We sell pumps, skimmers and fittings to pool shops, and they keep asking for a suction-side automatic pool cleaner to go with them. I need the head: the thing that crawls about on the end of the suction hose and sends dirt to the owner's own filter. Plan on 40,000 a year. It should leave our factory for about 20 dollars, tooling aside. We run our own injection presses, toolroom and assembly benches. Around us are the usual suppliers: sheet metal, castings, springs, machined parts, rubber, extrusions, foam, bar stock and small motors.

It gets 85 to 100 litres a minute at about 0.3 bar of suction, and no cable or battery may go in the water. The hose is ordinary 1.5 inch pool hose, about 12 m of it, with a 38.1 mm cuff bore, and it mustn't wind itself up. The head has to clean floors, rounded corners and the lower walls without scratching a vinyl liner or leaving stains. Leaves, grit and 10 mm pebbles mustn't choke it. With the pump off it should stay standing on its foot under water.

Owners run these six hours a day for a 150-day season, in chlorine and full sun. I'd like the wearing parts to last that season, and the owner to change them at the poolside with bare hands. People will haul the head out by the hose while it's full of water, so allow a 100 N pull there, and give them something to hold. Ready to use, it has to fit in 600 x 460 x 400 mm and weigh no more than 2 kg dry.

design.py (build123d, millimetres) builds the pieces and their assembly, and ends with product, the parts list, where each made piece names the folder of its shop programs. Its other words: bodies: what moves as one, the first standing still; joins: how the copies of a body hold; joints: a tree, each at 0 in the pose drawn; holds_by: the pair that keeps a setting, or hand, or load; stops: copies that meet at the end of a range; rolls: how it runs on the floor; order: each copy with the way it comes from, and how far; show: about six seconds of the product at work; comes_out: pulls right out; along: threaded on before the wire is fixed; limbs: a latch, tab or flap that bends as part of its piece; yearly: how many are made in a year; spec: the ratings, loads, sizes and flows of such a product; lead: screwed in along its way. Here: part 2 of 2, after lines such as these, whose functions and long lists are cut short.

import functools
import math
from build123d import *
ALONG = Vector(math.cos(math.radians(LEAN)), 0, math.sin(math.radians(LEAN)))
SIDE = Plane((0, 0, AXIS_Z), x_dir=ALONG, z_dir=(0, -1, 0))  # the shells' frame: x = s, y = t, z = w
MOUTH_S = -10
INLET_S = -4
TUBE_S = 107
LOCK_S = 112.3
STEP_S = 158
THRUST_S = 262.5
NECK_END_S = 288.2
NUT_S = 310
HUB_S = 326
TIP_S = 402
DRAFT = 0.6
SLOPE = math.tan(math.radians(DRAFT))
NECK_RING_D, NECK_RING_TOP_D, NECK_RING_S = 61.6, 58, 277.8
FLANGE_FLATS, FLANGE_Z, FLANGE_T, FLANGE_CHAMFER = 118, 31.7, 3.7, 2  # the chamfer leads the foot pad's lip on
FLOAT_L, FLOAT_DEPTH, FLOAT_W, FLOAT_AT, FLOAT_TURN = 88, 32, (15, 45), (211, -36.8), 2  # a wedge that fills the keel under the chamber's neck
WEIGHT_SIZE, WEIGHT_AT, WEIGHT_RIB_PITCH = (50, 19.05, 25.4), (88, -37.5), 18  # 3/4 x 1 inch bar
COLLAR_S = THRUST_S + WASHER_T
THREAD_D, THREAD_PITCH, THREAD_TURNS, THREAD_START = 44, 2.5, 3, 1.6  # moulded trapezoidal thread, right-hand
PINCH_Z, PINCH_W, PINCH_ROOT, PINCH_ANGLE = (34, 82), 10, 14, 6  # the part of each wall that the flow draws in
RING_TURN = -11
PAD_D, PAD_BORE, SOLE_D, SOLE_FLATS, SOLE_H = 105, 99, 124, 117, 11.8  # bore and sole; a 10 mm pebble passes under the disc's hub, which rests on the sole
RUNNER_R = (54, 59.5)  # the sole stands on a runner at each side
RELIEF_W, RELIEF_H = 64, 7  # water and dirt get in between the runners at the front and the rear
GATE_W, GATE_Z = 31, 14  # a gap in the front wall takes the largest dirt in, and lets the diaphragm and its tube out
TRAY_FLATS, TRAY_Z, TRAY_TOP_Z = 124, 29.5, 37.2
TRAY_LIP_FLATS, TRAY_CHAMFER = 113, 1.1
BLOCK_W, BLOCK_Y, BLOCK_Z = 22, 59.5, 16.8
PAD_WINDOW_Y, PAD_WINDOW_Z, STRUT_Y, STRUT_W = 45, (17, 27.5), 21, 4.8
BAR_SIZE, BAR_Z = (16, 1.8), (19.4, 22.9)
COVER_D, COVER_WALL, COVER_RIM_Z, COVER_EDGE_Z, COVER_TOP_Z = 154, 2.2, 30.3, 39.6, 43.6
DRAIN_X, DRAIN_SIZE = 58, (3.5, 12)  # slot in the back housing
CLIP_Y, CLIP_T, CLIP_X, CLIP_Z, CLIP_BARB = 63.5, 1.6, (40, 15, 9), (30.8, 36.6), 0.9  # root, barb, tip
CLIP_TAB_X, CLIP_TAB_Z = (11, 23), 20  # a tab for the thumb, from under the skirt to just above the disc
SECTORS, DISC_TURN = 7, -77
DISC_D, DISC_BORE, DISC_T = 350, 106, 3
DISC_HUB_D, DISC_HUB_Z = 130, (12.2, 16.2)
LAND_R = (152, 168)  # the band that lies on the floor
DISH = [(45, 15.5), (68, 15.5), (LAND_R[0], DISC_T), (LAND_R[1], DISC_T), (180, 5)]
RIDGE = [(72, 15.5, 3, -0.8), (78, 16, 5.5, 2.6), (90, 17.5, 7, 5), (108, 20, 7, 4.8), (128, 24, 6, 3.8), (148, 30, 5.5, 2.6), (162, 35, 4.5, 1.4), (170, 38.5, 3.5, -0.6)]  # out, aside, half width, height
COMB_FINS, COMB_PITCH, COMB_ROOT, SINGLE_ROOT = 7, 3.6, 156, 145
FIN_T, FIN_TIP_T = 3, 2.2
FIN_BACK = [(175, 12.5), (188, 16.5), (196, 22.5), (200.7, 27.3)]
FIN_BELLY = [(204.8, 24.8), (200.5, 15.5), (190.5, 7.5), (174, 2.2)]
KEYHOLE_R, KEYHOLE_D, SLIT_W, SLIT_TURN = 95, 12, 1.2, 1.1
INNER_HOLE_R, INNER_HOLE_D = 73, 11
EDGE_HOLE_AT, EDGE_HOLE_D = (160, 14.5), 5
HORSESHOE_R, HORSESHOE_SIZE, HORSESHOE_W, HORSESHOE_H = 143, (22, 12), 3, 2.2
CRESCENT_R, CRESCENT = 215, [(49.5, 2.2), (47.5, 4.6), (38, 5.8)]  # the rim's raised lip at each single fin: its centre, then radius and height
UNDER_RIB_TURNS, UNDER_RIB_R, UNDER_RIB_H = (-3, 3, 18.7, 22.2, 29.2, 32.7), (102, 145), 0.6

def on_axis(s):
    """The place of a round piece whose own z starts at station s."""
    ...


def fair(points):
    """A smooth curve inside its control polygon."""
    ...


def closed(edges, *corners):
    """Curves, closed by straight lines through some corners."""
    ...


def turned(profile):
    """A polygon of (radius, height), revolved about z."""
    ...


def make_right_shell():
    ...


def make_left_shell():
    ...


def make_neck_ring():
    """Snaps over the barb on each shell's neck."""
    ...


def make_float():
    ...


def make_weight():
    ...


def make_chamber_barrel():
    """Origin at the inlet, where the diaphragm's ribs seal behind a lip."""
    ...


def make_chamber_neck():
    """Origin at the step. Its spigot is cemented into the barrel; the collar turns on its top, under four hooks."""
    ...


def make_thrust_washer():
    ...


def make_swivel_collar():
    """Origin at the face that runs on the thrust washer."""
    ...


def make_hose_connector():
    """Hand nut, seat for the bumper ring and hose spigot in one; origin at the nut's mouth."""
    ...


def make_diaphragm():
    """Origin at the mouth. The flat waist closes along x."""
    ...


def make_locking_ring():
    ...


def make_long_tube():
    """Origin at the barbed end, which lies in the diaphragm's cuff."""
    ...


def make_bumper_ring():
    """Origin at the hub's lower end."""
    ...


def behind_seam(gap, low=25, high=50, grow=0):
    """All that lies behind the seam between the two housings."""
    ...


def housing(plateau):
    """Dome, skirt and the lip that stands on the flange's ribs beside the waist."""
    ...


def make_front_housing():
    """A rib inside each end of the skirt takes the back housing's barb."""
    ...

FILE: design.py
def make_back_housing():
    """Two barbed tongues reach forward between the foot pad and the front housing's skirt; a thumb presses in the tab under each to part the housings."""
    root, barb, tip = CLIP_X
    low, high = CLIP_Z
    outer = CLIP_Y + CLIP_T
    with BuildPart() as tongues:
        with BuildSketch(Plane.XY.offset(low)):
            Polygon((root, CLIP_Y), (root, outer), (barb, outer), (barb, outer + CLIP_BARB), (barb - 1.2, outer + CLIP_BARB), (tip, outer - 0.4), (tip, CLIP_Y))
        extrude(amount=high - low, dir=(0, 0, 1), taper=-DRAFT)
        with BuildSketch(Plane.XY.offset(CLIP_TAB_Z)):
            with Locations((sum(CLIP_TAB_X) / 2, CLIP_Y + CLIP_T / 2)):
                Rectangle(CLIP_TAB_X[1] - CLIP_TAB_X[0], CLIP_T - 0.3)
        extrude(amount=low + 1 - CLIP_TAB_Z, taper=-DRAFT)
        mirror(about=Plane.XZ)
    with BuildPart() as part:
        with BuildSketch(Plane.XY.offset(high - 1)):
            with Locations((root - 2, 0)), GridLocations(0, CLIP_Y + outer, 1, 2):
                Rectangle(root - 2 - barb, CLIP_T + 0.4, align=(Align.MAX, Align.CENTER))
        extrude(amount=3.2, taper=-DRAFT)
        add(housing(True))
        add(behind_seam(0.4, grow=-0.35), mode=Mode.INTERSECT)
        add(tongues.part)
        with Locations((DRAIN_X, 0, COVER_TOP_Z)):
            Box(*DRAIN_SIZE, 6, mode=Mode.SUBTRACT)
    return part.part


def pad_windows():
    """Three windows in the rear wall; each strut between them carries two short cross bars."""
    low, high = PAD_WINDOW_Z
    with BuildPart() as part:
        with BuildSketch(Plane.YZ.offset(15)):
            with Locations((0, (low + high) / 2)):
                Rectangle(2 * PAD_WINDOW_Y, high - low)
                with GridLocations(2 * STRUT_Y, 0, 2, 1):
                    Rectangle(STRUT_W, high - low, mode=Mode.SUBTRACT)
            with Locations(*((0, z) for z in BAR_Z)), GridLocations(2 * STRUT_Y, 0, 2, 1):
                Rectangle(*BAR_SIZE, mode=Mode.SUBTRACT)
        extrude(amount=42, taper=-DRAFT)
    return part.part


def pad_pockets():
    with BuildPart() as part:
        with BuildSketch(Plane.XY.offset(BLOCK_Z + 3)):
            with GridLocations(0, PAD_D + 4, 1, 2):
                Rectangle(BLOCK_W - 6, 4)
        extrude(amount=FLANGE_Z - BLOCK_Z - 2, taper=-1)
    return part.part


def pad_bore():
    """The way of the water: the room inside the runners and the wall, the two reliefs, and the gate in the front wall."""
    with BuildPart() as part:
        add(turned([(0, 0), (RUNNER_R[0], 0), (RUNNER_R[0] - 0.8, RELIEF_H - 1.5), (PAD_BORE / 2, RELIEF_H + 0.5), (PAD_BORE / 2 - FLANGE_Z * SLOPE, FLANGE_Z + 1), (0, FLANGE_Z + 1)]))
        with BuildSketch(Plane.YZ):
            Trapezoid(RELIEF_W, RELIEF_H, 75, align=(Align.CENTER, Align.MIN))
        extrude(amount=SOLE_D / 2 + 2, both=True)
        with BuildSketch(Plane.YZ):
            Trapezoid(GATE_W + 1, GATE_Z, 86, align=(Align.CENTER, Align.MIN))
        extrude(amount=-SOLE_D / 2 - 2)
    return part.part


def make_foot_pad():
    """A sole with two runners, the round track of the disc, and a tray whose lip is stretched over the shells' flange."""
    with BuildPart() as part:
        with BuildSketch(Plane.XZ):
            Polygon((0, 0), (RUNNER_R[1], 0), (SOLE_D / 2, RELIEF_H + 0.3), (SOLE_D / 2, SOLE_H - 0.2), (PAD_D / 2, SOLE_H), (PAD_D / 2, TRAY_Z + 1), (0, TRAY_Z + 1))
        revolve(axis=Axis.Z)
        Box(SOLE_FLATS, 2 * SOLE_D, 2 * TRAY_TOP_Z, mode=Mode.INTERSECT)
        with BuildSketch(Plane.XY.offset(TRAY_Z)):
            RegularPolygon(TRAY_FLATS / 2, 8, major_radius=False, rotation=22.5)
        extrude(amount=TRAY_TOP_Z - TRAY_Z, taper=3)
        with BuildSketch(Plane.XY.offset(BLOCK_Z)):
            with Locations((0, PAD_D / 2 - 2)):
                Trapezoid(BLOCK_W + 0.4, BLOCK_Y - PAD_D / 2 + 2, 88, align=(Align.CENTER, Align.MIN))
            mirror(about=Plane.XZ)
        extrude(amount=TRAY_Z - BLOCK_Z + 1)
        with BuildSketch(Plane.XY.offset(FLANGE_Z + 0.2)):
            RegularPolygon(FLANGE_FLATS / 2 + 0.1, 8, major_radius=False, rotation=22.5)
        extrude(amount=FLANGE_T - 0.4, mode=Mode.SUBTRACT)
        with BuildSketch(Plane.XY.offset(FLANGE_Z + 1)):
            RegularPolygon(TRAY_LIP_FLATS / 2, 8, major_radius=False, rotation=22.5)
        extrude(amount=6, mode=Mode.SUBTRACT)
        with BuildSketch(Plane.XY.offset(TRAY_TOP_Z - TRAY_CHAMFER)):
            RegularPolygon(TRAY_LIP_FLATS / 2, 8, major_radius=False, rotation=22.5)
        extrude(amount=2 * TRAY_CHAMFER, taper=-45, mode=Mode.SUBTRACT)
        add([pad_bore(), pad_windows(), pad_pockets()], mode=Mode.SUBTRACT)
    return part.part


def dish_z(r):
    """Height of the disc's top face."""
    return next(a[1] + (b[1] - a[1]) * (r - a[0]) / (b[0] - a[0]) for a, b in zip(DISH, DISH[1:]) if r <= b[0])


def dish(drop):
    """All that lies under the disc's top face and its fourteen ridges, lowered by drop."""
    def ridge(way):
        def arch(out, aside, half, height):
            z = dish_z(math.hypot(out, aside)) - drop
            line = fair([(out, way * aside + k * half, z + h) for k, h in ((-1.6, -1.5), (-0.9, 0.15 * height - 0.3), (-0.45, 1.1 * height), (0.45, 1.1 * height), (0.9, 0.15 * height - 0.3), (1.6, -1.5))])
            return closed([line], (out, way * aside + 1.6 * half, z - 4), (out, way * aside - 1.6 * half, z - 4))

        return Solid.make_loft([arch(*row) for row in RIDGE])

    with BuildPart() as part:
        with BuildSketch(Plane.XZ):
            with BuildLine():
                top = FilletPolyline(*((r, z - drop) for r, z in DISH), radius=60)
                Polyline((DISH[-1][0], DISH[-1][1] - drop), (DISH[-1][0], -10 - drop), (DISH[0][0], -10 - drop), (DISH[0][0], DISH[0][1] - drop))
            make_face()
        revolve(axis=Axis.Z)
        with PolarLocations(0, SECTORS):
            add([ridge(1), ridge(-1)])
    return part.part


def fin_belly():
    return Edge.make_spline(FIN_BELLY)


def fin(root):
    """An upturned blade that starts at the radius root and reaches past the rim."""
    with BuildPart() as part:
        with BuildSketch(Plane.XZ):
            with BuildLine():
                back = Spline((root, 2), (root + 1.5, 6.5), (root + 6, 9.3), *FIN_BACK)
                belly = fin_belly()
                add(belly)
                TangentArc(back @ 1, belly @ 0, tangent=back % 1)
                Polyline(belly @ 1, (LAND_R[1], 1.4), (root, 1.4), back @ 0)
            make_face()
        extrude(amount=FIN_T, both=True)
        with BuildSketch(Plane.YZ):
            Polygon((-FIN_T / 2, 0), (FIN_T / 2, 0), (FIN_TIP_T / 2, 30), (-FIN_TIP_T / 2, 30))
        extrude(amount=DISC_D, mode=Mode.INTERSECT)
    return part.part


def horseshoe():
    """The low bead round the root of a single fin."""
    long, wide = HORSESHOE_SIZE
    with BuildPart() as part:
        with BuildSketch():
            with Locations((HORSESHOE_R, 0)):
                Ellipse(long, wide)
                Ellipse(long - HORSESHOE_W, wide - HORSESHOE_W, mode=Mode.SUBTRACT)
                Rectangle(2 * long, 3 * wide, align=(Align.MAX, Align.CENTER), mode=Mode.INTERSECT)
        extrude(amount=10)
        with BuildSketch(Plane.XZ):
            near = HORSESHOE_R - long - 1
            Polygon((near, dish_z(near) - 1), (HORSESHOE_R + 1, dish_z(HORSESHOE_R) - 1), (HORSESHOE_R + 1, dish_z(HORSESHOE_R) + 0.5), (near, dish_z(near) + HORSESHOE_H))
        extrude(amount=2 * wide, both=True, mode=Mode.INTERSECT)
    return part.part


def under_rib():
    near, far = UNDER_RIB_R
    with BuildPart() as part:
        with BuildSketch(Plane.XZ):
            Polygon(*((r, dish_z(r) - DISC_T + up) for r, up in ((near, -UNDER_RIB_H), (far, -UNDER_RIB_H), (far, 1), (near, 1))))
        extrude(amount=0.7, both=True)
    return part.part


def make_finned_disc():
    """Seven sectors, each with a single fin on its middle line and a comb of fins at its slit."""
    half, (low, high) = 180 / SECTORS, DISC_HUB_Z
    with BuildPart() as part:
        add(dish(0))
        add(dish(DISC_T), mode=Mode.SUBTRACT)
        with PolarLocations(CRESCENT_R, SECTORS):
            add(turned([(0, CRESCENT[0][1]), *CRESCENT, (0, CRESCENT[-1][1])]))
        Cylinder(DISC_D / 2, 60, mode=Mode.INTERSECT)
        add(turned([(DISC_BORE / 2 - 1, low), (DISC_HUB_D / 2 - 1, low), (DISC_HUB_D / 2, low + 1.5), (DISC_HUB_D / 2, high - 1.5), (DISC_HUB_D / 2 - 1.5, high), (DISC_BORE / 2 - 1, high)]))
        add(turned([(0, low - 1), (DISC_BORE / 2 + 1.6, low - 1), (DISC_BORE / 2, low + 0.6), (DISC_BORE / 2, high - 0.8), (DISC_BORE / 2 + 2.8, high + 2), (0, high + 2)]), mode=Mode.SUBTRACT)
        with BuildSketch():
            with PolarLocations(0, SECTORS):
                with Locations((INNER_HOLE_R, 0)):
                    Circle(INNER_HOLE_D / 2)
                with Locations(EDGE_HOLE_AT, (EDGE_HOLE_AT[0], -EDGE_HOLE_AT[1])):
                    Circle(EDGE_HOLE_D / 2)
            with PolarLocations(KEYHOLE_R, SECTORS, half + SLIT_TURN):
                Circle(KEYHOLE_D / 2)
                Rectangle(DISC_D / 2, SLIT_W, align=(Align.MIN, Align.CENTER))
        extrude(amount=20, both=True, mode=Mode.SUBTRACT)
        comb_fin, rib = fin(COMB_ROOT), under_rib()
        comb = [Rot(0, 0, half + (k - COMB_FINS // 2) * COMB_PITCH) * comb_fin for k in range(COMB_FINS)]
        sector = [fin(SINGLE_ROOT), horseshoe(), *comb, *(Rot(0, 0, turn) * rib for turn in UNDER_RIB_TURNS)]
        with PolarLocations(0, SECTORS):
            add(sector)
    return part.part


if __name__ == "__main__":
    assembly = Compound(children=[
        SIDE.location * make_left_shell(),  # Left shell-1
        SIDE.location * make_right_shell(),  # Right shell-1
        on_axis(NECK_RING_S) * make_neck_ring(),  # Neck ring-1
        SIDE.location * Location(FLOAT_AT, FLOAT_TURN) * make_float(),  # Float-1
        SIDE.location * Pos(WEIGHT_AT) * make_weight(),  # Weight-1
        on_axis(INLET_S) * make_chamber_barrel(),  # Chamber barrel-1
        on_axis(STEP_S) * make_chamber_neck(),  # Chamber neck-1
        on_axis(THRUST_S) * make_thrust_washer(),  # Thrust washer-1
        on_axis(COLLAR_S) * make_swivel_collar(),  # Swivel collar-1
        on_axis(NUT_S) * make_hose_connector(),  # Hose connector-1
        on_axis(HUB_S) * Rot(0, 0, RING_TURN) * make_bumper_ring(),  # Bumper ring-1
        on_axis(MOUTH_S) * make_diaphragm(),  # Diaphragm-1
        on_axis(LOCK_S) * make_locking_ring(),  # Locking ring-1
        on_axis(TUBE_S) * make_long_tube(),  # Long tube-1
        Location() * make_front_housing(),  # Front housing-1
        Location() * make_back_housing(),  # Back housing-1
        Location() * make_foot_pad(),  # Foot pad-1
        Rot(0, 0, DISC_TURN) * make_finned_disc(),  # Finned disc-1
    ])

UP, DOWN = list(ALONG), list(-ALONG)
HOP = 9  # along the floor with each beat
BLUE, WHITE, BLACK = "#16288f plastic", "white plastic", "black plastic"


def pinch(name, way):
    """One flat wall of the diaphragm's waist, which the flow draws toward the axis."""
    low, high = PINCH_Z
    return {"name": name, "of": "Diaphragm-1", "box": [[min(way, 18 * way), -PINCH_W / 2, low], [max(way, 18 * way), PINCH_W / 2, high]],
            "at": list((on_axis(MOUTH_S) * Pos(PINCH_ROOT * way, 0, low)).position), "axis": [0, -way, 0], "range": [0, PINCH_ANGLE]}


def pulse(k):
    """One beat of the diaphragm, while the disc, the swivel and the bumper ring are dragged round."""
    def turns(part):
        return {"roll": HOP * part, "disc": 22.5 * part, "swivel": -25 * part, "bumper": 55 * part}

    return [{"move": {"upper wall": PINCH_ANGLE, "lower wall": PINCH_ANGLE, **turns(k + 0.7)}, "seconds": 0.25},
            {"move": {"upper wall": 0, "lower wall": 0, **turns(k + 1)}, "seconds": 0.25}]


product = {
    "name": "Suction-side diaphragm pool cleaner",
    "yearly": 40000,
    "pieces": {
        "Left shell": {"folder": "left_shell", "material": "ASA", "finish": BLUE},
        "Right shell": {"folder": "right_shell", "material": "ASA", "finish": BLUE},
        "Neck ring": {"folder": "neck_ring", "material": "ASA", "finish": BLUE},
        "Float": {"folder": "float", "material": "foam", "finish": "dark grey plastic"},  # closed-cell
        "Weight": {"folder": "weight", "material": "stainless steel 316", "finish": "stainless steel"},
        "Chamber barrel": {"folder": "chamber_barrel", "material": "ABS", "finish": BLACK},
        "Chamber neck": {"folder": "chamber_neck", "material": "ABS", "finish": BLACK},
        "Thrust washer": {"folder": "thrust_washer", "material": "HDPE", "finish": WHITE},
        "Swivel collar": {"folder": "swivel_collar", "material": "acetal (POM)", "finish": WHITE},
        "Hose connector": {"folder": "hose_connector", "material": "acetal (POM)", "finish": WHITE},
        "Bumper ring": {"folder": "bumper_ring", "material": "PP", "finish": BLUE},
        "Diaphragm": {"folder": "diaphragm", "material": "TPE", "finish": "#f0d040 plastic"},  # 45 Shore A, so that 76 litres a minute shut the waist
        "Locking ring": {"folder": "locking_ring", "material": "acetal (POM)", "finish": "#1450c8 plastic"},
        "Long tube": {"folder": "long_tube", "material": "ABS", "finish": "#1450c8 plastic"},
        "Front housing": {"folder": "front_housing", "material": "ASA", "finish": BLUE},
        "Back housing": {"folder": "back_housing", "material": "ASA", "finish": BLUE},
        "Foot pad": {"folder": "foot_pad", "material": "TPU", "finish": WHITE},  # polyether grade, 90 Shore A, as is the disc
        "Finned disc": {"folder": "finned_disc", "material": "TPU", "finish": "#103c9c plastic"},
    },
    "bodies": {"head": ["Left shell-1"], "disc": ["Finned disc-1"], "swivel": ["Swivel collar-1"], "connector": ["Hose connector-1"], "bumper": ["Bumper ring-1"]},
    "joins": [
        ["Right shell-1", "Left shell-1", "press"],  # sixteen crush pins; the neck ring and the two housings close round both shells
        ["Weight-1", "Left shell-1", "press"],
        ["Weight-1", "Right shell-1", "press"],
        ["Neck ring-1", "Left shell-1", "snap"],
        ["Neck ring-1", "Right shell-1", "snap"],
        ["Chamber neck-1", "Chamber barrel-1", "glue"],  # solvent cement
        ["Diaphragm-1", "Chamber barrel-1", "snap"],  # four soft ribs behind the inlet's lip
        ["Long tube-1", "Diaphragm-1", "press"],
        ["Locking ring-1", "Diaphragm-1", "snap"],
        ["Front housing-1", "Back housing-1", "snap"],
        ["Swivel collar-1", "Chamber neck-1", "snap"],  # this snap and the next hold along the axis only, and both pieces go on turning
        ["Bumper ring-1", "Hose connector-1", "snap"],
        ["Foot pad-1", "Left shell-1", "snap"],  # the soft lip is stretched over the flange
        ["Foot pad-1", "Right shell-1", "snap"],
    ],
    "joints": [
        {"name": "disc", "type": "hinge", "on": "head", "moves": "disc", "at": [0, 0, sum(DISC_HUB_Z) / 2], "axis": [0, 0, 1]},
        {"name": "swivel", "type": "hinge", "on": "head", "moves": "swivel", "at": list(on_axis(NECK_END_S).position), "axis": UP},
        {"name": "hand nut", "type": "screw", "on": "swivel", "moves": "connector", "at": list(on_axis(NUT_S).position), "axis": UP, "pitch": THREAD_PITCH,
         "range": [0, 360 * (THREAD_TURNS + 1)], "comes_out": True, "holds_by": ["Hose connector-1", "Swivel collar-1"]},  # screwed tight by hand against the shoulder
        {"name": "bumper", "type": "hinge", "on": "connector", "moves": "bumper", "at": list(on_axis(HUB_S + 5).position), "axis": UP},
    ],
    "stops": [{"joint": "hand nut", "at": 0, "between": ["Hose connector-1", "Swivel collar-1"]}],
    "rolls": {"along": [1, 0, 0], "wheels": []},  # it has no wheels: each beat jolts it forward on its sole
    "limbs": [pinch("upper wall", -1), pinch("lower wall", 1)],
    "order": [
        {"put": ["Left shell-1"]},
        {"group": "chamber", "steps": [
            {"put": ["Chamber barrel-1"]},
            {"put": ["Chamber neck-1"], "from": UP, "travel": 15},
            {"put": ["Thrust washer-1"], "from": UP, "travel": 80},
            {"put": ["Swivel collar-1"], "from": UP, "travel": 80},
        ]},
        {"put": ["@chamber"], "from": [0, -1, 0], "travel": 40},
        {"put": ["Float-1", "Weight-1"], "from": [0, -1, 0], "travel": 30},
        {"put": ["Right shell-1"], "from": [0, -1, 0], "travel": 40},
        {"put": ["Neck ring-1"], "from": UP, "travel": 60},
        {"put": ["Foot pad-1"], "from": [0, 0, -1], "travel": 25},  # while its lip can be seen and reached all round
        {"put": ["Back housing-1"], "from": [1, 0, 0], "travel": 170},
        {"put": ["Front housing-1"], "from": [-1, 0, 0], "travel": 110},
        {"group": "valve", "steps": [
            {"put": ["Diaphragm-1"]},
            {"put": ["Locking ring-1"], "from": UP, "travel": 15},
            {"put": ["Long tube-1"], "from": UP, "travel": 20},
        ]},
        {"put": ["@valve"], "from": DOWN, "travel": 420},  # through the gate of the fitted pad, as in service
        {"put": ["Hose connector-1"], "path": [list(ALONG * (THREAD_TURNS + 1) * THREAD_PITCH), list(ALONG * 50)], "lead": THREAD_PITCH, "at": list(on_axis(NUT_S).position)},
        {"put": ["Bumper ring-1"], "from": UP, "travel": 95},
        {"put": ["Finned disc-1"], "from": [0, 0, -1], "travel": 35},  # worked over the sole's lip one side at a time
    ],
    "show": [step for k in range(12) for step in pulse(k)],
    "spec": {
        "grams": 1700,
        "size": [530, 410, 360],
        "flows": [{"of": "water", "bar": 0.3, "in": list(on_axis(MOUTH_S + 3).position), "out": list(on_axis(TIP_S - 3).position), "bore": 10}],
    },
}
